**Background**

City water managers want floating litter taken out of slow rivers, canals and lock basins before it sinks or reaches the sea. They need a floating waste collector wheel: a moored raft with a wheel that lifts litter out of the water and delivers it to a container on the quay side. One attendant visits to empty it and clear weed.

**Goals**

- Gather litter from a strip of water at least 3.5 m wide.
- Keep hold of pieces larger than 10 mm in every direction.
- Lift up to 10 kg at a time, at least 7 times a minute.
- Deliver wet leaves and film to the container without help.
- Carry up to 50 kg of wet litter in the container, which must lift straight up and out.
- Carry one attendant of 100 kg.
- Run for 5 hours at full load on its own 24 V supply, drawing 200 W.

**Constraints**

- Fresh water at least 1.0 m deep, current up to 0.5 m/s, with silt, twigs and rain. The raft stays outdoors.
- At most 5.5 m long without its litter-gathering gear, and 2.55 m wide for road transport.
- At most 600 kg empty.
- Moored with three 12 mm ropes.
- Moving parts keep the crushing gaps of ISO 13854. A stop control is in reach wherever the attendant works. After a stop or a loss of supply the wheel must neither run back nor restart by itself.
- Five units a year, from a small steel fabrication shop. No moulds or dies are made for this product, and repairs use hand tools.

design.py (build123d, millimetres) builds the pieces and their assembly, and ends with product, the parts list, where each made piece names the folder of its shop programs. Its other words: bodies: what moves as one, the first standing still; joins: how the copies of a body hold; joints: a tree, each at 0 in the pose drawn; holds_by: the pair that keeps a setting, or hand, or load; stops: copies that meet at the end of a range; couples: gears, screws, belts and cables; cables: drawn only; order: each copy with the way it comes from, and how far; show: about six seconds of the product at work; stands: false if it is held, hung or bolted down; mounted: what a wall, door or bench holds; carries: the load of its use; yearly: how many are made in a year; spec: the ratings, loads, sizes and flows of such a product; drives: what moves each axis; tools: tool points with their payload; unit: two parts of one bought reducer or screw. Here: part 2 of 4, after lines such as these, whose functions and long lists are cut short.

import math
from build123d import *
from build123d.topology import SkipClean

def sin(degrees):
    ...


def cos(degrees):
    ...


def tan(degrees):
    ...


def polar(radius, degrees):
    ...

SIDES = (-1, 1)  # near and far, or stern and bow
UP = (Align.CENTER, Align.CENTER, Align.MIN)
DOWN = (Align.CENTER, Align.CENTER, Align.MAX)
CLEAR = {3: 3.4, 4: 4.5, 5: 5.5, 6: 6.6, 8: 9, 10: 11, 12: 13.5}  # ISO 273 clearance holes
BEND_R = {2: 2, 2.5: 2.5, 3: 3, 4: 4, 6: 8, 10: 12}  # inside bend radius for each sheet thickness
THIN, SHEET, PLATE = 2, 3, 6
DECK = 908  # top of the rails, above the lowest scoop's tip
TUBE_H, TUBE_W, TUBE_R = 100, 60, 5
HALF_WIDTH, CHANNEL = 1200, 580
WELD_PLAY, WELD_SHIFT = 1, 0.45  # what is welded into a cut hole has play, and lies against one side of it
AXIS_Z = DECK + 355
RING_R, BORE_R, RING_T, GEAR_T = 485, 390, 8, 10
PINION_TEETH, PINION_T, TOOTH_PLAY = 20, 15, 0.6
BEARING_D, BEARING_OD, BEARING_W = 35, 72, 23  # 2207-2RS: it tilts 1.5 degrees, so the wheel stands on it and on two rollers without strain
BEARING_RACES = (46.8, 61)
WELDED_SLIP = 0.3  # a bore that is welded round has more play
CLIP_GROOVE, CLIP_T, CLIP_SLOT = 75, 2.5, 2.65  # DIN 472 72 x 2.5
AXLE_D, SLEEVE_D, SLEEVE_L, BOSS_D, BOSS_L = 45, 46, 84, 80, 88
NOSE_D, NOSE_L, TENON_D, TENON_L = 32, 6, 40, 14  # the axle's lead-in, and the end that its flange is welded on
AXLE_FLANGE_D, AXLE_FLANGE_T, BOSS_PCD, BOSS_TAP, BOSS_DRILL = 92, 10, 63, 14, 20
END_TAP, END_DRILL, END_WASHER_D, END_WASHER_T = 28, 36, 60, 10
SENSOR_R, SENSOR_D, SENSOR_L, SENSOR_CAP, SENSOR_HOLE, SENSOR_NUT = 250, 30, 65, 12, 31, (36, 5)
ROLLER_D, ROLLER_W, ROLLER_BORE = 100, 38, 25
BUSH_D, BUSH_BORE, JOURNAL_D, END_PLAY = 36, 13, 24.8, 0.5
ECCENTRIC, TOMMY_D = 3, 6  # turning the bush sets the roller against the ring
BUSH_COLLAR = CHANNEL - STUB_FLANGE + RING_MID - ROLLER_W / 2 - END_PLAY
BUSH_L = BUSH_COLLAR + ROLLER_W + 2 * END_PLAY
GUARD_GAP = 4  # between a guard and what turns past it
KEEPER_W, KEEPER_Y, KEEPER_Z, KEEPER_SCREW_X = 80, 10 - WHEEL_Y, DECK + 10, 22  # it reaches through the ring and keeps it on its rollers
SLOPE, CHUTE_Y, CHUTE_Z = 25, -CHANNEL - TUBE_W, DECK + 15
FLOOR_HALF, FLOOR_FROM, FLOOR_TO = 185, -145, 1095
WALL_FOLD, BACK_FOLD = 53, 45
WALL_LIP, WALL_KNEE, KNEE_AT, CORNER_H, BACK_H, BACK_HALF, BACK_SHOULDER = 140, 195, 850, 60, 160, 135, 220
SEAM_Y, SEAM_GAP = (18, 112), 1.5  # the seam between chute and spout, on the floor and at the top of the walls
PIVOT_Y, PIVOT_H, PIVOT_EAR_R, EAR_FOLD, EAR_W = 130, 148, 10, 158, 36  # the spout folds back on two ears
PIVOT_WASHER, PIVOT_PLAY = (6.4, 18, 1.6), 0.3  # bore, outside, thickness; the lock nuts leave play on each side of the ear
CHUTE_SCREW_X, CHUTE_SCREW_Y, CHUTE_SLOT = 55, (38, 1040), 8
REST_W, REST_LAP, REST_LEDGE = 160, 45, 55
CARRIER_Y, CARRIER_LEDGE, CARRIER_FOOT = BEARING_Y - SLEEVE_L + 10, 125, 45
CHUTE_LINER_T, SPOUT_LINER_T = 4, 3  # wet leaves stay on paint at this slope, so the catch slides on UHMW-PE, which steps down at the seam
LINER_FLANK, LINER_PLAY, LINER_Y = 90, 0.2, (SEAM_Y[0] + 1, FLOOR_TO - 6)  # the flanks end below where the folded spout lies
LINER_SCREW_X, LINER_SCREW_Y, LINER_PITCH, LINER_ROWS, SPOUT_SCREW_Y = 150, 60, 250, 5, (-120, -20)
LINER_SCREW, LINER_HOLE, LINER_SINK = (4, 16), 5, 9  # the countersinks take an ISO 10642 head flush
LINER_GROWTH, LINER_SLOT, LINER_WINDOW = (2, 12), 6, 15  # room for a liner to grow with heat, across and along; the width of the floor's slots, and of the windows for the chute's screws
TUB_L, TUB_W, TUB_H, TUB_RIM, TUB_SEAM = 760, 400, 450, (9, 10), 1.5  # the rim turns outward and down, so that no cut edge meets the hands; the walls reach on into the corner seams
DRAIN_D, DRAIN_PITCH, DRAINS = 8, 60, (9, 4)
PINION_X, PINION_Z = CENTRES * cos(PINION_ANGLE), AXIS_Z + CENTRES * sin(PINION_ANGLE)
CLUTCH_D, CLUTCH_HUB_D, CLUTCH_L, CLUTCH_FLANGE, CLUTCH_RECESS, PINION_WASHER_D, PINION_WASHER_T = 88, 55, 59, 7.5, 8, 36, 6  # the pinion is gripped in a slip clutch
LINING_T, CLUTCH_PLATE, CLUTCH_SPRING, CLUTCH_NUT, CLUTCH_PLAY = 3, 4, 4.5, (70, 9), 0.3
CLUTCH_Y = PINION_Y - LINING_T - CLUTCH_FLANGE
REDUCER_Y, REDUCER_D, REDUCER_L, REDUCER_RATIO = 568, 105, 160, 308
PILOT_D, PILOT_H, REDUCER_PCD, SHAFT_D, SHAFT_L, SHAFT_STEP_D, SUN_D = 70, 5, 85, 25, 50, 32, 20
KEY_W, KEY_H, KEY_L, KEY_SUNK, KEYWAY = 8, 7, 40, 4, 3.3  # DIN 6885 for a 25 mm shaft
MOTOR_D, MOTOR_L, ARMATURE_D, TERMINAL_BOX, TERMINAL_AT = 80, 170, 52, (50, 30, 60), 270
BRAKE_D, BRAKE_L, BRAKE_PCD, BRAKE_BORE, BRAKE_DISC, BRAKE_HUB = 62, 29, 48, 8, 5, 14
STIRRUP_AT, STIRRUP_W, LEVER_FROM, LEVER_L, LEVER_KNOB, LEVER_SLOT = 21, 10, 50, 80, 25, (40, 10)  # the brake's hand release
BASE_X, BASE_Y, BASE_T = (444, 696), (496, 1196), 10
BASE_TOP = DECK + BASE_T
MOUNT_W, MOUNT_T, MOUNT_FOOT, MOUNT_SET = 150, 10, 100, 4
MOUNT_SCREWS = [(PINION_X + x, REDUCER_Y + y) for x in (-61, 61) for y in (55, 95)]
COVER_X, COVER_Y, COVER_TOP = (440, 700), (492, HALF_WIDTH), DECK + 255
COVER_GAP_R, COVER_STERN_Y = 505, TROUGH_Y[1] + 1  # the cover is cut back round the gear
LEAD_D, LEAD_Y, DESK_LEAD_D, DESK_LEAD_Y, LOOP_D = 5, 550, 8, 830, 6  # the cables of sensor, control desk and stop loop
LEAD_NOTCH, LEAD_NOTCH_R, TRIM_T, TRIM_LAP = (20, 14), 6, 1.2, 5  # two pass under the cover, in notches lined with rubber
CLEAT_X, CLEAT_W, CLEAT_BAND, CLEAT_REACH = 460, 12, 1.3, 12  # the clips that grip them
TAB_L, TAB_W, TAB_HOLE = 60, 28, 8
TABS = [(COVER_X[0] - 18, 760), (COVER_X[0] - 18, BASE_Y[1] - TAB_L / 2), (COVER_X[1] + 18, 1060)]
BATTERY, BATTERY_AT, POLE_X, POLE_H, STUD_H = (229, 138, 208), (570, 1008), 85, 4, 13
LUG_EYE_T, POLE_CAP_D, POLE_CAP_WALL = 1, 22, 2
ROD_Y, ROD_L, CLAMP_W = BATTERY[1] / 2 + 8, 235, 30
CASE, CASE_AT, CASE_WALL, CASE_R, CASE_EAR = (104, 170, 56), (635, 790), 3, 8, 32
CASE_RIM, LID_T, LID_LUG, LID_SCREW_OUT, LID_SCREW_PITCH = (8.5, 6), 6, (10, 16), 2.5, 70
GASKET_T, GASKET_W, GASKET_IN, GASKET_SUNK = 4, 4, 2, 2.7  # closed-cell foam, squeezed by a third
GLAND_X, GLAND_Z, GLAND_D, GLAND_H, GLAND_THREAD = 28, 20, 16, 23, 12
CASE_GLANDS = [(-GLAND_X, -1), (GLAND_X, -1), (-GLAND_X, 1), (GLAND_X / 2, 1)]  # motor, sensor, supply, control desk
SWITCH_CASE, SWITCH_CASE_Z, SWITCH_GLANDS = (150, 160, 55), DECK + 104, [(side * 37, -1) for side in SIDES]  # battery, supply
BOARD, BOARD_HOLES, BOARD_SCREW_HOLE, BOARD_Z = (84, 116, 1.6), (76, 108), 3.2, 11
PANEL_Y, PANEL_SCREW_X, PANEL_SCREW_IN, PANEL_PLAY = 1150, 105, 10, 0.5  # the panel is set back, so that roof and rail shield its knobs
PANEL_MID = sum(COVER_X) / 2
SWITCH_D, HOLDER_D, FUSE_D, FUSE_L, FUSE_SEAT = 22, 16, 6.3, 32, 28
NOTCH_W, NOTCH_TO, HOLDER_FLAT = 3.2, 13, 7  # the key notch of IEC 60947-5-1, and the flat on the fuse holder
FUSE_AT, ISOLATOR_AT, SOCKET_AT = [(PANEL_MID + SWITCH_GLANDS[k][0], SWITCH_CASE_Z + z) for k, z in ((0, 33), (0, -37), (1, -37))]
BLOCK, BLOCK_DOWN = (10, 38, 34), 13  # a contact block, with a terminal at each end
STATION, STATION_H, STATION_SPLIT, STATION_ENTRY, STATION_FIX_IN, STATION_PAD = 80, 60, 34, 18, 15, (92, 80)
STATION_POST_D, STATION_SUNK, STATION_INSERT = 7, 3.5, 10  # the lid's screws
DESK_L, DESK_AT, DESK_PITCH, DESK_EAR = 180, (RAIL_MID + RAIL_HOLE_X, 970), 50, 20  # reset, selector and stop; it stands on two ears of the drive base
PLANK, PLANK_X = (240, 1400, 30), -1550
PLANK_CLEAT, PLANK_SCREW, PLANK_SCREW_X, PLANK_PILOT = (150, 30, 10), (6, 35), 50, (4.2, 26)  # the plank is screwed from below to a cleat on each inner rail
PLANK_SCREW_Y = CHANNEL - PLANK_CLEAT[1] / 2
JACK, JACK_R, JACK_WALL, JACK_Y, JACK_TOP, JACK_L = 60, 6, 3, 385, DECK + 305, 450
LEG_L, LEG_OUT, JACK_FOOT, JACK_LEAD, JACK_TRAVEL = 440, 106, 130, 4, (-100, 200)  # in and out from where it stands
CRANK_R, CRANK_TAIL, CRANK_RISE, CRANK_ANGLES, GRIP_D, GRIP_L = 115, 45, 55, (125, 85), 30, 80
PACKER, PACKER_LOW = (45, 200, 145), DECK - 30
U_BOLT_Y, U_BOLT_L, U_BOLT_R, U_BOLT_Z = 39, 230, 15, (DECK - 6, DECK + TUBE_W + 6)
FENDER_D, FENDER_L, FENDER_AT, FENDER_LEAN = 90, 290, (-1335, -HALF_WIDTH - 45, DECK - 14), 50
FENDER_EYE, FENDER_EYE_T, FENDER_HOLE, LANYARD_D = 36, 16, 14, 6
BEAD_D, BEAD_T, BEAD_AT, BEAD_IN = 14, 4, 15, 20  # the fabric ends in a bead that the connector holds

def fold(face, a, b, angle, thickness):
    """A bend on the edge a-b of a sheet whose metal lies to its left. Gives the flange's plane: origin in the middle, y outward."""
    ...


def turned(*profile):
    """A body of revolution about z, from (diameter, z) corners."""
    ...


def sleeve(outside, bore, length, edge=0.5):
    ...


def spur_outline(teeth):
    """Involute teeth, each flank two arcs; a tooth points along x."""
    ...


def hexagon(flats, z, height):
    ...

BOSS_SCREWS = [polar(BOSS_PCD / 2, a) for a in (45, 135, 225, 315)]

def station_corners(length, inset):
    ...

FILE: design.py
def make_axle_flange():
    with BuildPart() as flange:
        with BuildSketch():
            Circle(AXLE_FLANGE_D / 2)
            Circle(TENON_D / 2 + 0.2, mode=Mode.SUBTRACT)
            with Locations(*BOSS_SCREWS):
                Circle(CLEAR[8] / 2, mode=Mode.SUBTRACT)
        extrude(amount=AXLE_FLANGE_T)
    return flange.part


def thick_washer(outside, bolt, thickness):
    with BuildPart() as washer:
        Cylinder(outside / 2, thickness, align=UP)
        Cylinder(CLEAR[bolt] / 2, thickness, align=UP, mode=Mode.SUBTRACT)
    return washer.part


def make_end_washer():
    return thick_washer(END_WASHER_D, 12, END_WASHER_T)


def make_bearing_inner():
    with BuildPart() as race:
        add(sleeve(BEARING_RACES[0], BEARING_D, BEARING_W, 0.6))
    return race.part


def make_bearing_outer():
    """With its balls and seals."""
    with BuildPart() as race:
        add(sleeve(BEARING_OD, BEARING_RACES[1], BEARING_W, 0.6))
        with Locations((0, 0, 1)):
            add(sleeve(BEARING_RACES[1] + 2, BEARING_RACES[0] + 0.1, BEARING_W - 2, 0.2))
    return race.part


def make_circlip():
    with BuildPart() as clip:
        with BuildSketch():
            Circle(CLIP_GROOVE / 2)
            with Locations((0, -1.3)):
                Circle(CLIP_GROOVE / 2 - 5.1, mode=Mode.SUBTRACT)
            with GridLocations(16, 0, 2, 1):  # lugs with plier holes
                with Locations((0, 4.6 - CLIP_GROOVE / 2)):
                    Circle(3.4)
                    Circle(1.5, mode=Mode.SUBTRACT)
            Rectangle(9.6, CLIP_GROOVE, align=(Align.CENTER, Align.MAX), mode=Mode.SUBTRACT)
            Circle(CLIP_GROOVE / 2, mode=Mode.INTERSECT)
        extrude(amount=CLIP_T)
    return clip.part


ROLLER = (ROLLER_D, ROLLER_BORE, ROLLER_W)


def make_roller():
    """It has no flanges: the bearing alone locates the wheel along its axle."""
    with BuildPart() as roller:
        add(sleeve(*ROLLER, 1))
    return roller.part


def make_roller_bush():
    """With its bolt drawn, it pulls out through the guard together with the roller."""
    with BuildPart() as bush:
        add(turned((0, 0), (BUSH_D - 1, 0), (BUSH_D, 0.5), (BUSH_D, BUSH_COLLAR), (JOURNAL_D, BUSH_COLLAR), (JOURNAL_D, BUSH_L - 0.5), (JOURNAL_D - 1, BUSH_L), (0, BUSH_L)))
        with Locations((ECCENTRIC, 0)):
            Cylinder(BUSH_BORE / 2, BUSH_L, align=UP, mode=Mode.SUBTRACT)
        with Locations((0, 0, BUSH_COLLAR / 2)):  # for a tommy bar
            Cylinder(TOMMY_D / 2, BUSH_D + 2, rotation=(0, 90, 0), mode=Mode.SUBTRACT)
    return bush.part


# ================================================================ chute
CHUTE = Pos(0, CHUTE_Y, CHUTE_Z) * Rot(SLOPE, 0, 0)
CHUTE_SCREWS = [[(side * CHUTE_SCREW_X, y) for side in SIDES] for y in CHUTE_SCREW_Y]
CHUTE_LINER_SCREWS = [(side * LINER_SCREW_X, LINER_SCREW_Y + LINER_PITCH * k) for k in range(LINER_ROWS) for side in SIDES]
SPOUT_LINER_SCREWS = [(side * LINER_SCREW_X, y) for y in SPOUT_SCREW_Y for side in SIDES]


PIVOT_X = FLOOR_HALF + THIN + BEND_R[THIN] + EAR_FOLD * cos(WALL_FOLD)  # the outer face of the chute's ear
SPOUT_FOLD = EAR_FOLD + (PIVOT_WASHER[2] + PIVOT_PLAY + THIN) / cos(WALL_FOLD)
PIVOT_GAP = PIVOT_WASHER[2] + THIN + 2 * PIVOT_PLAY  # from the chute's ear to the outer washer


def flared_wall(side, rows, ear_from, ear_fold):
    """A wall folded up from a floor, with an upright ear for the pivot. Rows are (place along the slope, height on the wall), from its foot round to its lower end."""
    wall = fold(Plane.XY, *[(side * FLOOR_HALF, y) for y, _ in rows[:2]][::side], WALL_FOLD, THIN)
    with BuildSketch(wall) as outline:
        Polygon(*[(side * (wall.origin.Y - y), h) for y, h in rows][::-side], align=None)
    extrude(outline.sketch, amount=THIN, dir=wall.z_dir)
    ear = fold(wall, *[(side * (wall.origin.Y - y), ear_fold) for y in (ear_from, ear_from + EAR_W)][::side], 90 - WALL_FOLD, THIN)
    x, y, _ = ear.to_local_coords(Vector(0, PIVOT_Y, PIVOT_H))
    left, right = min(x - PIVOT_EAR_R, -EAR_W / 2), max(x + PIVOT_EAR_R, EAR_W / 2)
    with BuildSketch(ear) as outline:
        Rectangle(EAR_W, y, align=(Align.CENTER, Align.MIN))
        with Locations(((left + right) / 2, y)):
            SlotOverall(right - left, 2 * PIVOT_EAR_R)
        with Locations((x, y)):
            Circle(PIVOT_WASHER[0] / 2, mode=Mode.SUBTRACT)
    extrude(outline.sketch, amount=THIN, dir=ear.z_dir)


def make_chute():
    """A floor with two flared walls and a raked, round-shouldered back that meets them in open mitres."""
    half, mid = (FLOOR_TO - SEAM_Y[0]) / 2, (FLOOR_TO + SEAM_Y[0]) / 2
    wall_corner, back_corner = CORNER_H / sin(WALL_FOLD), CORNER_H / sin(BACK_FOLD)
    with BuildPart() as chute:
        with BuildSketch():
            with Locations((0, mid)):
                Rectangle(2 * FLOOR_HALF, 2 * half)
            with Locations(*CHUTE_SCREWS[0]):
                SlotCenterToCenter(CHUTE_SLOT, CLEAR[6], rotation=90, mode=Mode.SUBTRACT)
            with Locations(*CHUTE_SCREWS[1]):
                Circle(CLEAR[6] / 2, mode=Mode.SUBTRACT)
            with Locations(*CHUTE_LINER_SCREWS[:2]):  # the lowest pair keeps the liner at the seam, and it grows up the slope
                SlotCenterToCenter(LINER_GROWTH[0], CLEAR[LINER_SCREW[0]], mode=Mode.SUBTRACT)
            with Locations(*CHUTE_LINER_SCREWS[2:]):
                SlotCenterToCenter(LINER_GROWTH[1], LINER_SLOT, rotation=90, mode=Mode.SUBTRACT)
        extrude(amount=THIN)
        for side in SIDES:
            flared_wall(side, [(SEAM_Y[0], 0), (FLOOR_TO - THIN, 0), (FLOOR_TO - THIN + CORNER_H / tan(BACK_FOLD), wall_corner), (KNEE_AT, WALL_KNEE),
                               (SEAM_Y[1] + EAR_W, EAR_FOLD), (SEAM_Y[1], EAR_FOLD)], SEAM_Y[1], EAR_FOLD)
        foot = FLOOR_HALF - THIN
        back = fold(Plane.XY, (foot, FLOOR_TO), (-foot, FLOOR_TO), BACK_FOLD, THIN)
        corner = foot + CORNER_H / tan(WALL_FOLD)
        with BuildSketch(back):
            with BuildLine():
                Polyline((-corner, back_corner), (-foot, 0), (foot, 0), (corner, back_corner))
                RadiusArc((corner, back_corner), (BACK_HALF, BACK_H), -BACK_SHOULDER)
                Line((BACK_HALF, BACK_H), (-BACK_HALF, BACK_H))
                RadiusArc((-BACK_HALF, BACK_H), (-corner, back_corner), -BACK_SHOULDER)
            make_face()
        extrude(amount=THIN)
    return chute.part


def make_spout():
    """The chute's lower end. It lies on the chute rest, and is folded back into the chute to free the tub."""
    foot, top = [y - SEAM_GAP for y in SEAM_Y]
    with BuildPart() as spout:
        with BuildSketch():
            with Locations((0, FLOOR_FROM)):
                Rectangle(2 * FLOOR_HALF, foot - FLOOR_FROM, align=(Align.CENTER, Align.MIN))
            with Locations(*SPOUT_LINER_SCREWS):
                SlotCenterToCenter(LINER_GROWTH[0], CLEAR[LINER_SCREW[0]], mode=Mode.SUBTRACT)
        extrude(amount=THIN)
        for side in SIDES:
            flared_wall(side, [(FLOOR_FROM, 0), (foot, 0), (top, EAR_FOLD), (top, SPOUT_FOLD), (top - EAR_W, SPOUT_FOLD), (FLOOR_FROM, WALL_LIP)], top - EAR_W, SPOUT_FOLD)
    return spout.part


LINER_RAKE = LINER_FLANK * (SEAM_Y[1] - SEAM_Y[0]) / EAR_FOLD  # the flanks' ends follow the seam


def liner(thickness, foot, top, screws):
    """A sheet, bent hot to lie on a floor and up both walls. Foot and top are the two ends of a flank's lower and upper edge, along the slope."""
    half = FLOOR_HALF - LINER_PLAY - (thickness + BEND_R[thickness] - BEND_R[THIN]) * tan(WALL_FOLD / 2)
    rows = [(foot[0], 0), (foot[1], 0), (top[1], LINER_FLANK), (top[0], LINER_FLANK)]
    with BuildPart() as sheet:
        with BuildSketch():
            with Locations((0, foot[0])):
                Rectangle(2 * half, foot[1] - foot[0], align=(Align.CENTER, Align.MIN))
        extrude(amount=thickness)
        with Locations(*[(x, y, thickness) for x, y in screws]):
            CounterSinkHole(LINER_HOLE / 2, LINER_SINK / 2, counter_sink_angle=90)
        for side in SIDES:
            flank = fold(Plane.XY, *[(side * half, y) for y in foot][::side], WALL_FOLD, thickness)
            with BuildSketch(flank):
                Polygon(*[(side * (flank.origin.Y - y), h) for y, h in rows][::-side], align=None)
            extrude(amount=thickness, dir=flank.z_dir)
    return sheet.part


def make_chute_liner():
    """The chute's own screws lie sunk in its windows, and clamp only metal."""
    with BuildPart() as sheet:
        add(liner(CHUTE_LINER_T, LINER_Y, (LINER_Y[0] + LINER_RAKE, LINER_Y[1]), CHUTE_LINER_SCREWS))
        with BuildSketch():
            with Locations(*CHUTE_SCREWS[0], *CHUTE_SCREWS[1]):
                SlotCenterToCenter(LINER_GROWTH[1], LINER_WINDOW, rotation=90)
        extrude(amount=CHUTE_LINER_T, mode=Mode.SUBTRACT)
    return sheet.part


def make_spout_liner():
    seam = SEAM_Y[0] - SEAM_GAP
    return liner(SPOUT_LINER_T, (FLOOR_FROM, seam), (FLOOR_FROM, seam + LINER_RAKE), SPOUT_LINER_SCREWS)


def make_pivot_washer():
    bore, outside, thickness = PIVOT_WASHER
    with BuildPart() as ring:
        add(turned((bore, 0), (outside, 0), (outside, thickness), (bore, thickness)))
    return ring.part


def chute_holes(ledge, row):
    return [tuple(ledge.to_local_coords((CHUTE * Pos(at)).position))[:2] for at in CHUTE_SCREWS[row]]


def under_chute(y):
    """Height of the centre of a plate's bend at y, where the plate's outside touches the chute's floor."""
    return CHUTE_Z + (y - CHUTE_Y) * tan(SLOPE) - (PLATE + BEND_R[PLATE]) / cos(SLOPE)


KEEPER_SCREWS = [(side * KEEPER_SCREW_X, KEEPER_Z) for side in SIDES]


def make_chute_rest():
    """Welded to the near inner rail; it carries the chute's lower end, the spout and the keeper."""
    web = Plane.XZ.offset(CHANNEL - PLATE)
    top = under_chute(-CHANNEL - BEND_R[PLATE])
    with BuildPart() as rest:
        with BuildSketch(web):
            with Locations((0, top)):
                Rectangle(REST_W, top - DECK + REST_LAP, align=(Align.CENTER, Align.MAX))
            with Locations(*KEEPER_SCREWS):
                Circle(3, mode=Mode.SUBTRACT)
        extrude(amount=PLATE)
        ledge = fold(web, (REST_W / 2, top), (-REST_W / 2, top), 90 + SLOPE, PLATE)
        with BuildSketch(ledge):
            Rectangle(REST_W, REST_LEDGE, align=(Align.CENTER, Align.MIN))
            with Locations(*chute_holes(ledge, 0)):
                Circle(3, mode=Mode.SUBTRACT)
        extrude(amount=PLATE)
    return rest.part


def make_keeper():
    """An angle whose foot stands just clear of the ring's bore."""
    web = Plane.XZ.offset(CHANNEL - 2 * PLATE)
    heel = AXIS_Z - math.sqrt((BORE_R - GUARD_GAP) ** 2 - (KEEPER_W / 2) ** 2) + PLATE + BEND_R[PLATE]
    with BuildPart() as keeper:
        with BuildSketch(web):
            with Locations((0, heel)):
                Rectangle(KEEPER_W, KEEPER_Z + 2 * PLATE - heel, align=(Align.CENTER, Align.MIN))
            with Locations(*KEEPER_SCREWS):
                Circle(CLEAR[6] / 2, mode=Mode.SUBTRACT)
        extrude(amount=PLATE)
        foot = fold(web, (-KEEPER_W / 2, heel), (KEEPER_W / 2, heel), -90, PLATE)
        with BuildSketch(foot):
            Rectangle(KEEPER_W, KEEPER_Y - foot.origin.Y, align=(Align.CENTER, Align.MIN))
        extrude(amount=PLATE)
    return keeper.part


def make_chute_carrier():
    """Fixed on the axle's end; it carries the chute's upper end."""
    web = Plane.XZ.offset(-CARRIER_Y - PLATE)
    top = under_chute(CARRIER_Y - BEND_R[PLATE])
    with BuildPart() as carrier:
        with BuildSketch(web) as outline:
            half = [(CARRIER_FOOT, AXIS_Z - CARRIER_FOOT), (REST_W / 2, top - 40), (REST_W / 2, top)]
            Polygon(*half, *[(-x, z) for x, z in half[::-1]], align=None)
            fillet(outline.vertices().group_by(Axis.Y)[0], 25)
            with Locations((0, AXIS_Z - WELD_SHIFT)):
                Circle((SLEEVE_D + WELD_PLAY) / 2, mode=Mode.SUBTRACT)
        extrude(amount=PLATE)
        ledge = fold(web, (REST_W / 2, top), (-REST_W / 2, top), 90 + SLOPE, PLATE)
        with BuildSketch(ledge):
            Rectangle(REST_W, CARRIER_LEDGE, align=(Align.CENTER, Align.MIN))
            with Locations(*chute_holes(ledge, 1)):
                Circle(3, mode=Mode.SUBTRACT)
        extrude(amount=PLATE)
    return carrier.part


CARRIER_SLEEVE = (SLEEVE_D, BEARING_D + WELDED_SLIP, SLEEVE_L)


def make_carrier_sleeve():
    with BuildPart() as part:
        add(sleeve(*CARRIER_SLEEVE))
    return part.part


def make_tub():
    """A box folded from one sheet. With the spout folded back it lifts straight out, and drains as it comes; the origin is in the middle of the rim."""
    floor, bend, (lip, hook) = Plane.XY.offset(-TUB_H), THIN + BEND_R[THIN], TUB_RIM
    x, y = TUB_L / 2 - bend, TUB_W / 2 - bend
    corners = [(x, y), (-x, y), (-x, -y), (x, -y)]
    with BuildPart() as tub:
        with BuildSketch(floor):
            Rectangle(2 * x, 2 * y)
            with GridLocations(DRAIN_PITCH, DRAIN_PITCH, *DRAINS):  # its floor is under water: the holes keep it from floating or filling
                Circle(DRAIN_D / 2, mode=Mode.SUBTRACT)
        extrude(amount=THIN)
        for a, b in zip(corners, corners[1:] + corners[:1]):
            half, flange = math.dist(a, b) / 2 + TUB_SEAM, fold(floor, a, b, 90, THIN)
            for length, goes_on in ((TUB_H - 2 * bend, True), (lip, True), (hook, False)):
                with BuildSketch(flange):
                    Rectangle(2 * half, length, align=(Align.CENTER, Align.MIN))
                extrude(amount=THIN)
                if goes_on:
                    flange = fold(flange, (half, length), (-half, length), -90, THIN)
    return tub.part


# ================================================================ drive
def make_pinion():
    with BuildPart() as pinion:
        with BuildSketch():
            add(spur_outline(PINION_TEETH))
            Circle((CLUTCH_HUB_D + CLUTCH_PLAY) / 2, mode=Mode.SUBTRACT)
        extrude(amount=PINION_T)
    return pinion.part


LINING_Z = (CLUTCH_FLANGE, CLUTCH_FLANGE + LINING_T + PINION_T)
CLUTCH_PLATE_Z = LINING_Z[1] + LINING_T
CLUTCH_NUT_Z = CLUTCH_PLATE_Z + CLUTCH_PLATE + CLUTCH_SPRING


def make_clutch_hub():
    """With its flange, the pinion's bush and a DIN 6885 keyway."""
    recess = PINION_WASHER_D + 2
    with BuildPart() as hub:
        add(turned((recess, 0), (CLUTCH_D, 0), (CLUTCH_D, CLUTCH_FLANGE), (CLUTCH_HUB_D, CLUTCH_FLANGE), (CLUTCH_HUB_D, CLUTCH_L - 1), (CLUTCH_HUB_D - 2, CLUTCH_L), (SHAFT_D + 1, CLUTCH_L),
                   (SHAFT_D, CLUTCH_L - 0.5), (SHAFT_D, CLUTCH_RECESS), (recess, CLUTCH_RECESS)))
        Box(SHAFT_D / 2 + KEYWAY, KEY_W, CLUTCH_L, align=(Align.MIN, Align.CENTER, Align.MIN), mode=Mode.SUBTRACT)
    return hub.part


def make_clutch_lining():
    with BuildPart() as lining:
        add(sleeve(CLUTCH_D, CLUTCH_HUB_D + CLUTCH_PLAY, LINING_T, 0.2))
    return lining.part


def make_clutch_plate():
    """The pressure plate with its disc spring, which the nut squeezes to 8 kN: 2 faces x 0.3 x 8 kN x 36.5 mm = 175 N m."""
    bore, top = CLUTCH_HUB_D + CLUTCH_PLAY, CLUTCH_PLATE + CLUTCH_SPRING
    with BuildPart() as plate:
        add(turned((bore, 0), (CLUTCH_D, 0), (CLUTCH_D, CLUTCH_PLATE), (CLUTCH_D - 3, CLUTCH_PLATE), (CLUTCH_D - 3, top - 1.5), (CLUTCH_NUT[0] - 6, top), (bore, top)))
    return plate.part


def make_clutch_nut():
    return thin_nut(CLUTCH_HUB_D, *CLUTCH_NUT)


def make_pinion_washer():
    return thick_washer(PINION_WASHER_D, 10, PINION_WASHER_T)


REDUCER_SCREWS = [polar(REDUCER_PCD / 2, a) for a in (45, 135, 225, 315)]


def make_motor_mount():
    """An angle with open slots in its foot, for setting the backlash."""
    foot, heel = Plane.XY.offset(BASE_TOP), REDUCER_Y + BEND_R[MOUNT_T]
    with BuildPart() as mount:
        with BuildSketch(foot):
            with Locations((PINION_X, heel)):
                Rectangle(MOUNT_W, MOUNT_FOOT, align=(Align.CENTER, Align.MIN))
            with Locations(*[(x + math.copysign(MOUNT_T, x - PINION_X), y) for x, y in MOUNT_SCREWS]):
                SlotCenterToCenter(2 * (MOUNT_T + MOUNT_SET), MOUNT_T, mode=Mode.SUBTRACT)
        extrude(amount=MOUNT_T)
        wall = fold(foot, (PINION_X - MOUNT_W / 2, heel), (PINION_X + MOUNT_W / 2, heel), 90, MOUNT_T)
        with BuildSketch(wall):
            Rectangle(MOUNT_W, PINION_Z - wall.origin.Z, align=(Align.CENTER, Align.MIN))
            with Locations((0, PINION_Z - wall.origin.Z)):
                Circle(MOUNT_W / 2)
                Circle(PILOT_D / 2 + 0.25, mode=Mode.SUBTRACT)
                with Locations(*REDUCER_SCREWS):
                    Circle(CLEAR[8] / 2, mode=Mode.SUBTRACT)
        extrude(amount=MOUNT_T)
    return mount.part


SHAFT_STEP = CLUTCH_Y + CLUTCH_L - REDUCER_Y
SHAFT_END = SHAFT_STEP - SHAFT_L
KEY_AT = (SHAFT_END + SHAFT_STEP) / 2
MOTOR_END = REDUCER_L + MOTOR_L
BRAKE_SCREWS = [polar(BRAKE_PCD / 2, a) for a in (90, 210, 330)]


def make_reducer_case():
    """Three planetary stages, a lip seal and two output bearings; the origin is on the flange face."""
    with BuildPart() as case:
        add(turned((SHAFT_STEP_D + 0.1, -PILOT_H), (PILOT_D - 1, -PILOT_H), (PILOT_D, 0.5 - PILOT_H), (PILOT_D, 0), (REDUCER_D - 2, 0), (REDUCER_D, 1), (REDUCER_D, REDUCER_L - 10), (MOTOR_D + 5, REDUCER_L),
                   (12.1, REDUCER_L), (12.1, REDUCER_L - 12), (REDUCER_D - 19, REDUCER_L - 12), (REDUCER_D - 19, 40), (SHAFT_STEP_D + 0.1, 40)))
        with Locations(*REDUCER_SCREWS):
            Cylinder(4, 18, align=UP, mode=Mode.SUBTRACT)
    return case.part


def make_reducer_output():
    with BuildPart() as shaft:
        add(turned((0, SHAFT_END), (SHAFT_D - 1, SHAFT_END), (SHAFT_D - 0.02, SHAFT_END + 0.5), (SHAFT_D - 0.02, SHAFT_STEP), (SHAFT_STEP_D, SHAFT_STEP), (SHAFT_STEP_D, 40.1),
                   (REDUCER_D - 21, 40.1), (REDUCER_D - 21, 110), (SUN_D + 0.2, 110), (SUN_D + 0.2, 90), (0, 90)))
        with Locations((0, 0, SHAFT_END)):
            Cylinder(5, 24, align=UP, mode=Mode.SUBTRACT)
        with Locations((SHAFT_D / 2 - KEY_SUNK, 0, KEY_AT)):
            Box(KEY_H, KEY_W, KEY_L, align=(Align.MIN, Align.CENTER, Align.CENTER), mode=Mode.SUBTRACT)
    return shaft.part


def make_key():
    with BuildPart() as key:
        Box(KEY_H, KEY_W, KEY_L, align=(Align.MIN, Align.CENTER, Align.CENTER))
    return key.part


def make_motor_stator():
    with BuildPart() as stator:
        add(turned((12.1, REDUCER_L), (MOTOR_D, REDUCER_L), (MOTOR_D, MOTOR_END - 2), (MOTOR_D - 4, MOTOR_END), (BRAKE_BORE + 0.1, MOTOR_END), (BRAKE_BORE + 0.1, MOTOR_END - 20),
                   (ARMATURE_D + 2, MOTOR_END - 20), (ARMATURE_D + 2, REDUCER_L + 15), (12.1, REDUCER_L + 15)))
        with BuildSketch(Plane.XZ.offset(MOTOR_D / 2 - 10)):  # terminal box
            with Locations((0, TERMINAL_AT)):
                RectangleRounded(TERMINAL_BOX[0], TERMINAL_BOX[2], 6)
        extrude(amount=TERMINAL_BOX[1] + 10)
        with Locations(*[(x, y, MOTOR_END) for x, y in BRAKE_SCREWS]):
            Cylinder(1.5, 9, align=DOWN, mode=Mode.SUBTRACT)
    return stator.part


def make_motor_rotor():
    """Sun pinion, armature, commutator and the keyed rear shaft for the brake."""
    with BuildPart() as rotor:
        add(turned((0, 91), (SUN_D, 91), (SUN_D, 140), (12, 140), (12, REDUCER_L + 16), (ARMATURE_D, REDUCER_L + 16), (ARMATURE_D, MOTOR_END - 45), (26, MOTOR_END - 45), (26, MOTOR_END - 20.5),
                   (BRAKE_BORE, MOTOR_END - 20.5), (BRAKE_BORE, MOTOR_END + 12), (0, MOTOR_END + 12)))
        with Locations((0, BRAKE_BORE / 2, MOTOR_END + 1)):
            Box(2, 1.8, 8, align=UP)
    return rotor.part


def make_brake_body():
    """A closed housing for coil, springs, armature plate and disc, sealed on the motor's end, with the stirrup of the hand release."""
    room, stirrup = BRAKE_PCD - 6, BRAKE_D / 2 + 2
    with BuildPart() as body:
        add(turned((room, 0), (BRAKE_D, 0), (BRAKE_D, BRAKE_L - 1), (BRAKE_D - 2, BRAKE_L), (0, BRAKE_L), (0, BRAKE_HUB), (BRAKE_HUB + 1, BRAKE_HUB), (BRAKE_HUB + 1, BRAKE_DISC), (room, BRAKE_DISC)))
        with BuildSketch(Plane.XY.offset(STIRRUP_AT)):
            Circle(stirrup + SHEET)
            with Locations((-LEVER_FROM, 0)):
                Rectangle(LEVER_FROM, STIRRUP_W + 2, align=(Align.MIN, Align.CENTER))
            Circle(stirrup, mode=Mode.SUBTRACT)
            with Locations((STIRRUP_W / 2, 0)):
                Rectangle(BRAKE_D, 2 * BRAKE_D, align=(Align.MIN, Align.CENTER), mode=Mode.SUBTRACT)
        extrude(amount=STIRRUP_W / 2, both=True)
        with Locations((0, 0, STIRRUP_AT)):  # its pivots
            Cylinder(2.5, 2 * (stirrup + SHEET + 1), rotation=(90, 0, 0))
        with Locations(Location((-LEVER_FROM, 0, STIRRUP_AT), (0, 90, 0))):
            Cylinder(3, STIRRUP_W + 2, align=UP, mode=Mode.SUBTRACT)
        with Locations(*BRAKE_SCREWS):
            Cylinder(1.6, BRAKE_L, align=UP, mode=Mode.SUBTRACT)
    return body.part


def make_brake_lever():
    """Screwed into the stirrup through the cover's stern wall. While it is held over, the wheel can be turned by hand; it springs back."""
    with BuildPart() as lever:
        add(turned((0, -STIRRUP_W), (6, -STIRRUP_W), (6, 0), (8, 0), (8, LEVER_L), (0, LEVER_L)))
        with Locations((0, 0, LEVER_L)):
            Sphere(LEVER_KNOB / 2)
    return lever.part

def make_brake_disc():
    with BuildPart() as disc:
        add(turned((BRAKE_BORE, 0), (BRAKE_PCD - 7.5, 0), (BRAKE_PCD - 7.5, BRAKE_DISC), (BRAKE_HUB, BRAKE_DISC), (BRAKE_HUB, 10), (BRAKE_BORE, 10)))
        Box(2, BRAKE_BORE / 2 + 1, 10, align=(Align.CENTER, Align.MIN, Align.MIN), mode=Mode.SUBTRACT)
    return disc.part


COVER_LOW = BASE_TOP + THIN + BEND_R[THIN]
COVER_NOTCH_X = math.sqrt(COVER_GAP_R**2 - (AXIS_Z - COVER_TOP) ** 2)


def cover_tab(wall, x, y):
    """A foot folded out from the lower edge of a cover wall."""
    ends = sorted(tuple(wall.to_local_coords(Vector(wall.origin.X, y + side * TAB_L / 2, COVER_LOW)))[:2] for side in SIDES)
    inward = wall.y_dir.Z > 0
    tab = fold(wall, *(ends if inward else ends[::-1]), -90, THIN)
    with BuildSketch(tab) as outline:
        Rectangle(TAB_L, TAB_W, align=(Align.CENTER, Align.MIN))
        fillet(outline.vertices().group_by(Axis.Y)[-1], 5)
        with Locations(tuple(tab.to_local_coords(Vector(x, y, BASE_TOP)))[:2]):
            Circle(TAB_HOLE / 2, mode=Mode.SUBTRACT)
    extrude(outline.sketch, amount=THIN, dir=tab.z_dir)


def make_cover_top():
    """Roof and stern wall."""
    roof, eave = Plane.XY.offset(COVER_TOP - THIN), COVER_X[0] + THIN + BEND_R[THIN]
    with BuildPart() as cover:
        with BuildSketch(roof):
            Polygon((COVER_NOTCH_X, COVER_Y[0]), (COVER_X[1], COVER_Y[0]), (COVER_X[1], COVER_Y[1]), (eave, COVER_Y[1]), (eave, COVER_STERN_Y), (COVER_NOTCH_X, COVER_STERN_Y), align=None)
        extrude(amount=THIN)
        wall = fold(roof, (eave, COVER_Y[1]), (eave, COVER_STERN_Y), -90, THIN)
        with BuildSketch(wall):
            Rectangle(COVER_Y[1] - COVER_STERN_Y, wall.origin.Z - COVER_LOW, align=(Align.CENTER, Align.MIN))
            with Locations(*[tuple(wall.to_local_coords(Vector(COVER_X[0], y, COVER_LOW)))[:2] for y in (LEAD_Y, DESK_LEAD_Y)]):
                RectangleRounded(LEAD_NOTCH[0], 2 * LEAD_NOTCH[1], LEAD_NOTCH_R, mode=Mode.SUBTRACT)
            with Locations(tuple(wall.to_local_coords(Vector(COVER_X[0], REDUCER_Y + MOTOR_END + STIRRUP_AT, PINION_Z)))[:2]):
                SlotOverall(*LEVER_SLOT, mode=Mode.SUBTRACT)
        extrude(amount=THIN)
        for x, y in TABS[:2]:
            cover_tab(Plane((COVER_X[0], 0, 0), (0, 1, 0), (1, 0, 0)), x, y)
    return cover.part


def make_edge_trim():
    """A rubber channel round a cable notch; the origin is in the middle of the wall's lower edge."""
    with BuildPart() as trim:
        for grow, half, mode in ((TRIM_LAP, THIN / 2 + TRIM_T, Mode.ADD), (TRIM_LAP, THIN / 2, Mode.SUBTRACT), (0, THIN / 2, Mode.ADD), (-TRIM_T, THIN / 2 + TRIM_T, Mode.SUBTRACT)):
            with BuildSketch(Plane.YZ):
                RectangleRounded(LEAD_NOTCH[0] + 2 * grow, 2 * (LEAD_NOTCH[1] + grow), LEAD_NOTCH_R + grow)
            extrude(amount=half, both=True, mode=mode)
        split(bisect_by=Plane.XY)
    return trim.part


def make_cover_side():
    """Bow wall, and the near wall that guards the pinion."""
    wall, corner, top = Plane((COVER_X[1], 0, 0), (0, -1, 0), (-1, 0, 0)), COVER_Y[0] + THIN + BEND_R[THIN], COVER_TOP - THIN
    with BuildPart() as cover:
        with BuildSketch(wall):
            with Locations((-COVER_Y[1], COVER_LOW)):
                Rectangle(COVER_Y[1] - corner, top - COVER_LOW, align=Align.MIN)
            with Locations((TAB_L + 20 - TABS[2][1], COVER_LOW)):  # cable notch
                RectangleRounded(TAB_L, TAB_L, 8, mode=Mode.SUBTRACT)
        extrude(amount=THIN)
        near = fold(wall, (-corner, COVER_LOW), (-corner, top), 90, THIN)
        with BuildSketch(near):
            Rectangle(top - COVER_LOW, near.origin.X - COVER_X[0], align=(Align.CENTER, Align.MIN))
            with Locations(tuple(near.to_local_coords(Vector(0, COVER_Y[0], AXIS_Z)))[:2]):
                Circle(COVER_GAP_R, mode=Mode.SUBTRACT)
        extrude(amount=THIN)
        cover_tab(wall, *TABS[2])
    return cover.part


# ================================================================ electrics
def keyed_hole():
    """The 22 mm cut-out of IEC 60947-5-1."""
    with BuildSketch() as hole:
        Circle((SWITCH_D + PANEL_PLAY) / 2)
        Rectangle(NOTCH_W, NOTCH_TO, align=(Align.CENTER, Align.MIN))
    return hole.sketch


def panel_key():
    """The lug on a 22 mm barrel that sits in that cut-out's notch."""
    Box(NOTCH_W - 0.2, NOTCH_TO - 0.4, SHEET - 0.5, align=(Align.CENTER, Align.MAX, Align.MAX))


def lid_screws(size):
    return [(x * (size[0] / 2 + LID_SCREW_OUT), y * LID_SCREW_PITCH) for x in SIDES for y in (-1, 0, 1)]


def make_switch_panel():
    """It closes the cover's far end, is the lid of the switch case, and stays on the base."""
    foot, heel, half = Plane.XY.offset(BASE_TOP), PANEL_Y + BEND_R[SHEET], (BASE_X[1] - BASE_X[0]) / 2
    with BuildPart() as panel:
        with BuildSketch(foot):
            with Locations((PANEL_MID, heel)):
                Rectangle(2 * half, BASE_Y[1] - heel, align=(Align.CENTER, Align.MIN))
            with Locations(*[(PANEL_MID + side * PANEL_SCREW_X, BASE_Y[1] - PANEL_SCREW_IN) for side in SIDES]):
                Circle(CLEAR[6] / 2, mode=Mode.SUBTRACT)
        extrude(amount=SHEET)
        wall = fold(foot, (PANEL_MID - half, heel), (PANEL_MID + half, heel), 90, SHEET)
        with BuildSketch(wall) as outline:
            Rectangle(2 * half, COVER_TOP - 2 * THIN - wall.origin.Z, align=(Align.CENTER, Align.MIN))
            fillet(outline.vertices().group_by(Axis.Y)[-1], 4)
            with Locations(*[(PANEL_MID - x, z - wall.origin.Z) for x, z in (ISOLATOR_AT, SOCKET_AT)]):
                add(keyed_hole(), mode=Mode.SUBTRACT)
            with BuildSketch(mode=Mode.PRIVATE) as d_hole:
                Circle((HOLDER_D + PANEL_PLAY) / 2)
                split(bisect_by=Plane.XZ.offset(-HOLDER_FLAT - PANEL_PLAY / 2))
            with Locations((PANEL_MID - FUSE_AT[0], FUSE_AT[1] - wall.origin.Z)):
                add(d_hole.sketch, mode=Mode.SUBTRACT)
            with Locations(*[(x, SWITCH_CASE_Z + y - wall.origin.Z) for x, y in lid_screws(SWITCH_CASE)]):
                Circle(2, mode=Mode.SUBTRACT)
        extrude(amount=SHEET)
    return panel.part


def make_battery():
    with BuildPart() as battery:
        with BuildSketch():
            RectangleRounded(*BATTERY[:2], 8)
        extrude(amount=BATTERY[2])
        with Locations(*[(side * POLE_X, 0, BATTERY[2]) for side in SIDES]):
            Cylinder(11, POLE_H, align=UP)
            Cylinder(4, POLE_H + STUD_H, align=UP)
    return battery.part


def make_pole_cap():
    """It is pushed over the nut."""
    with BuildPart() as cap:
        Cylinder(POLE_CAP_D / 2, STUD_H + POLE_CAP_WALL, align=UP)
        fillet(cap.edges().group_by(Axis.Z)[-1], POLE_CAP_WALL)
        with BuildSketch():
            RegularPolygon(LOCK_NUT[8][0] / 2 - 0.3, 6, major_radius=False)
        extrude(amount=STUD_H, mode=Mode.SUBTRACT)
    return cap.part


def make_fuse_holder():
    """The origin is on the panel's front."""
    with BuildPart() as holder:
        add(turned((0, -42), (14, -42), (14, -14), (HOLDER_D, -14), (HOLDER_D, 0), (22, 0), (22, 3), (12, 3), (12, -5), (FUSE_D + 0.2, -5), (FUSE_D + 0.2, -FUSE_SEAT), (0, -FUSE_SEAT)))
        with Locations((0, -HOLDER_FLAT, 0)):
            Box(HOLDER_D, HOLDER_D, FUSE_SEAT, align=(Align.CENTER, Align.MAX, Align.MAX), mode=Mode.SUBTRACT)
    return holder.part


def make_fuse_cap():
    with BuildPart() as cap:
        add(turned((FUSE_D + 0.2, -5), (12, -5), (12, 3), (19, 3), (18, 15), (0, 15), (0, FUSE_L - FUSE_SEAT), (FUSE_D + 0.2, FUSE_L - FUSE_SEAT)))
    return cap.part


def make_fuse():
    with BuildPart() as fuse:
        Cylinder(FUSE_D / 2, FUSE_L, align=UP)
    return fuse.part


def make_holder_nut():
    return thin_nut(HOLDER_D, 19, 3)


def p_clip(d):
    """The cable runs along x over the origin."""
    r = d / 2 + CLEAT_BAND
    with BuildPart() as clip:
        with BuildSketch(Plane.YZ):
            Rectangle(CLEAT_REACH + CLEAT_W / 2, 2 * CLEAT_BAND, align=(Align.MAX, Align.MIN))
            with Locations((0, r)):
                Circle(r)
                Circle(d / 2, mode=Mode.SUBTRACT)
        extrude(amount=CLEAT_W / 2, both=True)
        with Locations((0, -CLEAT_REACH)):
            Cylinder(CLEAR[6] / 2, r, align=UP, mode=Mode.SUBTRACT)
    return clip.part


def make_cable_clip():
    return p_clip(LEAD_D)


def make_desk_cable_clip():
    return p_clip(DESK_LEAD_D)


def make_ring_terminal():
    with BuildPart() as lug:
        with BuildSketch():
            Circle(7.5)
            Rectangle(6, 20, align=(Align.CENTER, Align.MIN))
            Circle(4.2, mode=Mode.SUBTRACT)
        extrude(amount=LUG_EYE_T)
        with Locations(Location((0, 14, 3), (-90, 0, 0))):
            Cylinder(3.2, 12, align=UP)
    return lug.part


def make_battery_clamp():
    with BuildPart() as clamp:
        with BuildSketch():
            SlotCenterToCenter(2 * ROD_Y, CLAMP_W, rotation=90)
            with GridLocations(0, 2 * ROD_Y, 1, 2):
                Circle(CLEAR[6] / 2, mode=Mode.SUBTRACT)
        extrude(amount=PLATE)
    return clamp.part


BOARD_SCREWS = [(x * BOARD_HOLES[0] / 2, y * BOARD_HOLES[1] / 2) for x in SIDES for y in SIDES]


def gasket_outline(size, play=0):
    with BuildSketch() as ring:
        for inset, mode in ((GASKET_IN - play, Mode.ADD), (GASKET_IN + GASKET_W + play, Mode.SUBTRACT)):
            RectangleRounded(size[0] - 2 * inset, size[1] - 2 * inset, CASE_R - inset, mode=mode)
    return ring.sketch


def lid_outline(size):
    """The screws stand in lugs outside the gasket."""
    with BuildSketch() as outline:
        RectangleRounded(*size[:2], CASE_R)
        with GridLocations(0, LID_SCREW_PITCH, 1, 3):
            SlotCenterToCenter(size[0] + 2 * LID_SCREW_OUT, LID_LUG[0])
    return outline.sketch


def sealed_case(size, glands):
    """An open box with a groove for its gasket; glands are (x, end)."""
    w, length, h = size
    with BuildPart() as case:
        with BuildSketch():
            RectangleRounded(w, length, CASE_R)
        extrude(amount=h)
        extrude(Pos(0, 0, h) * lid_outline(size), amount=-LID_LUG[1])
        with BuildSketch(Plane.XY.offset(CASE_WALL)):
            RectangleRounded(w - 2 * CASE_WALL, length - 2 * CASE_WALL, CASE_R - CASE_WALL)
        extrude(amount=h - CASE_WALL - CASE_RIM[1], mode=Mode.SUBTRACT)
        with BuildSketch(Plane.XY.offset(h)):  # a broad rim for the gasket
            RectangleRounded(w - 2 * CASE_RIM[0], length - 2 * CASE_RIM[0], 1)
        extrude(amount=-CASE_RIM[1], mode=Mode.SUBTRACT)
        extrude(Pos(0, 0, h) * gasket_outline(size, 0.4), amount=-GASKET_SUNK, mode=Mode.SUBTRACT)
        with Locations(*[(x, y, h) for x, y in lid_screws(size)]):
            Cylinder(1.4, LID_LUG[1] - 2, align=DOWN, mode=Mode.SUBTRACT)
        with Locations(*[(x, end * length / 2, GLAND_Z) for x, end in glands]):
            Cylinder(GLAND_D / 2 + 0.2, 4 * CASE_WALL, rotation=(90, 0, 0), mode=Mode.SUBTRACT)
    return case.part


def make_control_case():
    w, length, _ = CASE
    with BuildPart() as case:
        add(sealed_case(CASE, CASE_GLANDS))
        with Locations(*BOARD_SCREWS):
            Cylinder(3.6, BOARD_Z, align=UP)
            with Locations((0, 0, BOARD_Z)):
                Cylinder(1.15, BOARD_Z - 1.5, align=DOWN, mode=Mode.SUBTRACT)
        with BuildSketch():  # ears
            SlotCenterToCenter(length + 2 * CASE_EAR, 20, rotation=90)
            with GridLocations(0, length + 2 * CASE_EAR, 1, 2):
                Circle(CLEAR[6] / 2, mode=Mode.SUBTRACT)
            Rectangle(w, length - 2, mode=Mode.SUBTRACT)
        extrude(amount=PLATE)
    return case.part


def make_switch_case():
    """It is screwed to the back of the panel, and keeps the contacts dry."""
    with BuildPart() as case:
        add(sealed_case(SWITCH_CASE, SWITCH_GLANDS))
    return case.part


def make_switch_gasket():
    with BuildPart() as gasket:
        extrude(gasket_outline(SWITCH_CASE), amount=GASKET_T)
    return gasket.part


def make_control_lid():
    with BuildPart() as lid:
        with BuildSketch():
            add(lid_outline(CASE))
            with Locations(*lid_screws(CASE)):
                Circle(2, mode=Mode.SUBTRACT)
        extrude(amount=LID_T)
        chamfer(lid.faces().sort_by(Axis.Z)[-1].outer_wire().edges(), 1)
    return lid.part


def make_lid_gasket():
    with BuildPart() as gasket:
        extrude(gasket_outline(CASE), amount=GASKET_T)
    return gasket.part


def make_control_board():
    with BuildPart() as board:
        with BuildSketch():
            Rectangle(*BOARD[:2])
            with Locations(*BOARD_SCREWS):
                Circle(BOARD_SCREW_HOLE / 2, mode=Mode.SUBTRACT)
        extrude(amount=BOARD[2])
    return board.part


def make_gland():
    with BuildPart() as gland:
        add(turned((0, -GLAND_THREAD), (GLAND_D, -GLAND_THREAD), (GLAND_D, 0), (18, 0), (18, GLAND_H - 6), (13, GLAND_H), (0, GLAND_H)))
        add(hexagon(19, 0, 5.5))
        add(hexagon(19, 6.5, 8))
        Cylinder(5, 3 * GLAND_H, mode=Mode.SUBTRACT)
    return gland.part


def thin_nut(d, flats, height):
    with BuildPart() as nut:
        add(hexagon(flats, 0, height))
        Cylinder(d / 2, height, align=UP, mode=Mode.SUBTRACT)
    return nut.part


def make_gland_nut():
    return thin_nut(GLAND_D, 22, 5)


def make_spoke_sensor():
    with BuildPart() as sensor:
        add(turned((0, 0), (SENSOR_D - 3, 0), (SENSOR_D - 3, SENSOR_CAP), (SENSOR_D, SENSOR_CAP), (SENSOR_D, SENSOR_L - 5), (9, SENSOR_L - 5), (9, SENSOR_L), (0, SENSOR_L)))
    return sensor.part


def make_sensor_nut():
    return thin_nut(SENSOR_D, *SENSOR_NUT)


def make_stop_button():
    """IEC 60947-5-1 22 mm mounting; the origin is on the panel's front."""
    with BuildPart() as button:
        add(turned((0, -13), (SWITCH_D, -13), (SWITCH_D, 0), (29.5, 0), (29.5, 11), (18, 11), (18, 20), (40, 20), (40, 39), (0, 39)))
        fillet(button.edges().group_by(Axis.Z)[-1], 9)
        panel_key()
    return button.part


def contact_blocks(count):
    with BuildPart() as contacts:
        with Locations((0, 0, -BLOCK_DOWN)):
            Box(29.5, 29.5, 6, align=DOWN)
            Box(count * BLOCK[0], *BLOCK[1:], align=DOWN)
    return contacts.part


def make_stop_contacts():
    return contact_blocks(2)


def make_reset_button():
    """IEC 60947-5-1 22 mm mounting; the origin is on the panel's front."""
    with BuildPart() as button:
        add(turned((0, -13), (SWITCH_D, -13), (SWITCH_D, 0), (29.5, 0), (29.5, 9), (25, 11), (23, 11), (23, 10), (0, 10)))
        panel_key()
    return button.part


def make_reset_contacts():
    return contact_blocks(1)


def make_selector_knob():
    """IEC 60947-5-1 22 mm mounting; one way starts the wheel, the other backs it for as long as it is held."""
    with BuildPart() as knob:
        add(turned((0, -13), (SWITCH_D, -13), (SWITCH_D, 0), (30, 0), (30, 7.5), (27, 9), (0, 9)))
        with BuildSketch(Plane.XY.offset(9)):
            SlotOverall(27, 8, rotation=90)
        extrude(amount=16)
        panel_key()
    return knob.part


def make_selector_contacts():
    return contact_blocks(2)


DESK_BUTTONS = [k * DESK_PITCH for k in (-1, 0, 1)]


def station_posts(length):
    return station_corners(length, SHEET + STATION_POST_D / 2)


def button_seat(y):
    """The key notch turns the contact blocks across the box, so that their terminals face its free sides."""
    return Pos(0, y, STATION_H) * Rot(0, 0, 90)


def station_shell(length, low, high):
    """The enclosure of a station between two heights."""
    with BuildPart() as shell:
        with BuildSketch():
            RectangleRounded(STATION, length, 5)
        extrude(amount=STATION_H)
        fillet(shell.edges().group_by(Axis.Z)[-1], 2)
        with BuildSketch(Plane.XY.offset(SHEET)):
            RectangleRounded(STATION - 2 * SHEET, length - 2 * SHEET, 2)
        extrude(amount=STATION_H - 2 * SHEET, mode=Mode.SUBTRACT)
        with Locations(*[(x, y, SHEET) for x, y in station_posts(length)]):
            Box(STATION_POST_D, STATION_POST_D, STATION_H - 2 * SHEET, align=UP)
        with Locations((0, 0, low)):
            Box(2 * STATION, 2 * length, high - low, align=UP, mode=Mode.INTERSECT)
    return shell.part


def enclosure_base(length):
    with BuildPart() as base:
        add(station_shell(length, 0, STATION_SPLIT))
        with Locations(*station_corners(length, STATION_FIX_IN)):
            Cylinder(CLEAR[4] / 2, SHEET, align=UP, mode=Mode.SUBTRACT)
        with Locations((0, 0, STATION_ENTRY)):
            Cylinder(GLAND_D / 2 + 0.2, 2 * length, rotation=(90, 0, 0), mode=Mode.SUBTRACT)
        with Locations(*[(x, y, STATION_SPLIT) for x, y in station_posts(length)]):  # threaded inserts
            Cylinder(1.5, STATION_INSERT, align=DOWN, mode=Mode.SUBTRACT)
    return base.part


def enclosure_lid(length, buttons):
    with BuildPart() as lid:
        add(station_shell(length, STATION_SPLIT, STATION_H))
        for y in buttons:
            extrude(button_seat(y) * Rot(0, 0, 180) * keyed_hole(), amount=-SHEET, mode=Mode.SUBTRACT)
        with Locations(*[(x, y, STATION_H) for x, y in station_posts(length)]):
            CounterBoreHole(CLEAR[3] / 2, 3, STATION_SUNK)
    return lid.part


def make_station_base():
    return enclosure_base(STATION)


def make_station_lid():
    return enclosure_lid(STATION, [0])


def make_desk_base():
    return enclosure_base(DESK_L)


def make_desk_lid():
    return enclosure_lid(DESK_L, DESK_BUTTONS)


def make_blanking_plug():
    with BuildPart() as plug:
        add(turned((0, -GLAND_THREAD), (GLAND_D, -GLAND_THREAD), (GLAND_D, 0), (0, 0)))
        add(hexagon(19, 0, 4))
    return plug.part


def make_isolator_knob():
    """IEC 60947-5-1 22 mm mounting; the origin is on the panel's front."""
    with BuildPart() as knob:
        add(turned((0, -21), (SWITCH_D, -21), (SWITCH_D, 0), (48, 0), (48, 6), (38, 6), (38, 14), (0, 14)))
        with BuildSketch(Plane.XY.offset(14)):
            SlotOverall(44, 10, rotation=90)
        extrude(amount=18)
        panel_key()
    return knob.part


def make_isolator_contacts():
    with BuildPart() as contacts:
        with Locations((0, 0, -13)):
            Box(44, 44, 38, align=DOWN)
        fillet(contacts.edges().filter_by(Axis.Z), 4)
        with Locations((0, 0, -13)):
            Cylinder(SWITCH_D / 2, 10, align=DOWN, mode=Mode.SUBTRACT)
    return contacts.part


def make_panel_nut():
    return thin_nut(SWITCH_D, 27, 6)


def make_charge_socket():
    with BuildPart() as socket:
        add(turned((0, -24), (14, -24), (14, -14), (SWITCH_D, -14), (SWITCH_D, 0), (28, 0), (28, 3), (SWITCH_D, 3), (SWITCH_D, 13), (0, 13)))
        with Locations(*[(side * 4, 0, 13) for side in SIDES]):  # sunk contacts
            Cylinder(1.5, 10, align=DOWN, mode=Mode.SUBTRACT)
        panel_key()
    return socket.part


def make_socket_cap():
    with BuildPart() as cap:
        add(turned((SWITCH_D, 4), (27, 4), (27, 16), (25, 17), (0, 17), (0, 13), (SWITCH_D, 13)))
    return cap.part


# ================================================================ stern gear, booms and lashings
PLANK_SCREWS = [(x * PLANK_SCREW_X, y * PLANK_SCREW_Y) for x in SIDES for y in SIDES]


def make_plank():
    bore, depth = PLANK_PILOT
    with BuildPart() as plank:
        Box(*PLANK, align=UP)
        with Locations(*PLANK_SCREWS):
            add(turned((0, 0), (bore, 0), (bore, depth), (0, depth + bore / 2 / tan(59))), mode=Mode.SUBTRACT)
    return plank.part


def make_plank_cleat():
    """The countersinks are on its underside, which is +z here."""
    with BuildPart() as cleat:
        Box(*PLANK_CLEAT, align=UP)
        with Locations(*[(side * PLANK_SCREW_X, 0, PLANK_CLEAT[2]) for side in SIDES]):
            CounterSinkHole(CLEAR[PLANK_SCREW[0]] / 2, PLANK_SCREW[0], counter_sink_angle=90)
    return cleat.part


PACKER_HOLES = [(side * U_BOLT_Y, z - PACKER_LOW) for side in SIDES for z in U_BOLT_Z]


def make_packer():
    with BuildPart() as packer:
        Box(*PACKER, align=UP)
        with BuildSketch(Plane.YZ):
            with Locations(*PACKER_HOLES):
                Circle(CLEAR[10] / 2)
        extrude(amount=PACKER[0], both=True, mode=Mode.SUBTRACT)
    return packer.part


def make_u_bolt():
    """The origin is in the middle of the bow; the legs point to -x."""
    with BuildPart() as bolt:
        with BuildLine():
            FilletPolyline((-U_BOLT_L, -U_BOLT_Y), (0, -U_BOLT_Y), (0, U_BOLT_Y), (-U_BOLT_L, U_BOLT_Y), radius=U_BOLT_R)
        with BuildSketch(Plane.YZ.offset(-U_BOLT_L)):
            with Locations((-U_BOLT_Y, 0)):
                Circle(5)
        sweep()
    return bolt.part


LEG = JACK - 2 * JACK_WALL - 1
LEG_TOP = LEG_L - JACK_L - LEG_OUT


def make_jack_tube():
    """The origin is in the middle of its cap."""
    with BuildPart() as jack:
        with BuildSketch():
            RectangleRounded(JACK, JACK, JACK_R)
        extrude(amount=-JACK_L)
        with BuildSketch(Plane.XY.offset(-PLATE)):
            RectangleRounded(JACK - 2 * JACK_WALL, JACK - 2 * JACK_WALL, JACK_R - JACK_WALL)
        extrude(amount=-JACK_L, mode=Mode.SUBTRACT)
        Cylinder(9.1, 4 * PLATE, mode=Mode.SUBTRACT)
        with BuildSketch(Plane.XY.offset(-PLATE)):  # the cap's seam
            Rectangle(JACK, JACK)
            RectangleRounded(JACK - 2, JACK - 2, JACK_R - 1, mode=Mode.SUBTRACT)
        extrude(amount=-THIN, mode=Mode.SUBTRACT)
    return jack.part


def make_jack_leg():
    with BuildPart() as leg:
        with BuildSketch(Plane.XY.offset(LEG_TOP)):
            RectangleRounded(LEG, LEG, JACK_R - JACK_WALL)
            Circle(9.1, mode=Mode.SUBTRACT)
        extrude(amount=-LEG_L)
        with BuildSketch(Plane.XY.offset(LEG_TOP - 30)):
            Rectangle(LEG - 2 * JACK_WALL, LEG - 2 * JACK_WALL)
        extrude(amount=30 - LEG_L, mode=Mode.SUBTRACT)
        with BuildSketch(Plane.XY.offset(LEG_TOP - LEG_L)):
            RectangleRounded(JACK_FOOT, JACK_FOOT, 15)
        extrude(amount=-5)
    return leg.part


def make_jack_crank():
    """Lead screw, thrust collars and crank."""
    end = LEG_TOP - 30 - JACK_TRAVEL[1]
    with BuildPart() as crank:
        with BuildLine(Plane.XZ):
            FilletPolyline((-CRANK_TAIL, CRANK_RISE - 20), (CRANK_R, CRANK_RISE), (CRANK_R, CRANK_RISE + GRIP_L), radius=15)
        with BuildSketch(Plane((-CRANK_TAIL, 0, CRANK_RISE - 20), z_dir=(CRANK_R + CRANK_TAIL, 0, 20))):
            Circle(6)
        sweep()
        add(turned((0, end - 8), (30, end - 8), (30, end), (18, end), (18, -PLATE - 10), (36, -PLATE - 10), (36, -PLATE - 0.1), (18, -PLATE - 0.1), (18, 0.1), (26, 0.1), (26, CRANK_RISE - 5), (0, CRANK_RISE - 5)))
        with Locations((CRANK_R, 0, CRANK_RISE + GRIP_L)):  # head that keeps the grip on
            Cylinder(8, 4, align=DOWN)
    return crank.part


def make_jack_grip():
    with BuildPart() as grip:
        add(turned((12, 0), (GRIP_D - 8, 0), (GRIP_D, GRIP_L - 18), (GRIP_D + 3, GRIP_L - 18), (GRIP_D + 3, GRIP_L - 3), (GRIP_D - 3, GRIP_L), (0, GRIP_L), (0, GRIP_L - 20), (16, GRIP_L - 20), (16, GRIP_L - 24), (12, GRIP_L - 24)))
    return grip.part


def make_fender():
    """It hangs down from the middle of its eye."""
    with BuildPart() as fender:
        with Locations((0, 0, -25)):
            Cylinder(FENDER_D / 2, FENDER_L, align=DOWN)
        fillet(fender.edges().filter_by(GeomType.CIRCLE), FENDER_D / 2 - 10)
        with BuildSketch(Plane.XZ):
            with Locations((0, -20)):
                SlotCenterToCenter(40, FENDER_EYE, rotation=90)
            Circle(FENDER_HOLE / 2, mode=Mode.SUBTRACT)
        extrude(amount=FENDER_EYE_T / 2, both=True)
    return fender.part


def make_lanyard():
    """A loop round the outer rail and through the fender's eye; the origin is on the rail's outer top edge."""
    r, eye_y, eye_z = LANYARD_D / 2, FENDER_AT[1] + HALF_WIDTH - FENDER_EYE_T, FENDER_AT[2] - DECK + (FENDER_HOLE - LANYARD_D) / 2
    with BuildPart() as lanyard:
        with BuildLine(Plane.YZ):
            FilletPolyline((TUBE_W + r, r), (0, r), (eye_y / 2, eye_z + FENDER_EYE / 2), (eye_y, eye_z + FENDER_EYE / 2), (eye_y, eye_z), (-r, eye_z), (-r, -TUBE_H - r), (TUBE_W + r, -TUBE_H - r), radius=TUBE_R + r, close=True)
        with BuildSketch(Plane.XY.offset(-TUBE_H / 2)):
            with Locations((0, TUBE_W + r)):
                Circle(r)
        sweep()
    return lanyard.part


def bead():
    with BuildSketch(Plane.XY.offset(-BEAD_IN)) as section:
        Rectangle(BEAD_AT, BEAD_T, align=(Align.MAX, Align.CENTER))
        with Locations((-BEAD_AT, 0)):
            Circle(BEAD_D / 2)
    return section.sketch


def boom_end(course):
    """The top corner of a boom's upstream end; x points back along the boom."""
    (x0, y0, _), (x, y, depth) = course[-2:]
    return Plane((x, y, DECK - depth), (x0 - x, y0 - y, 0), (0, 0, 1)).location
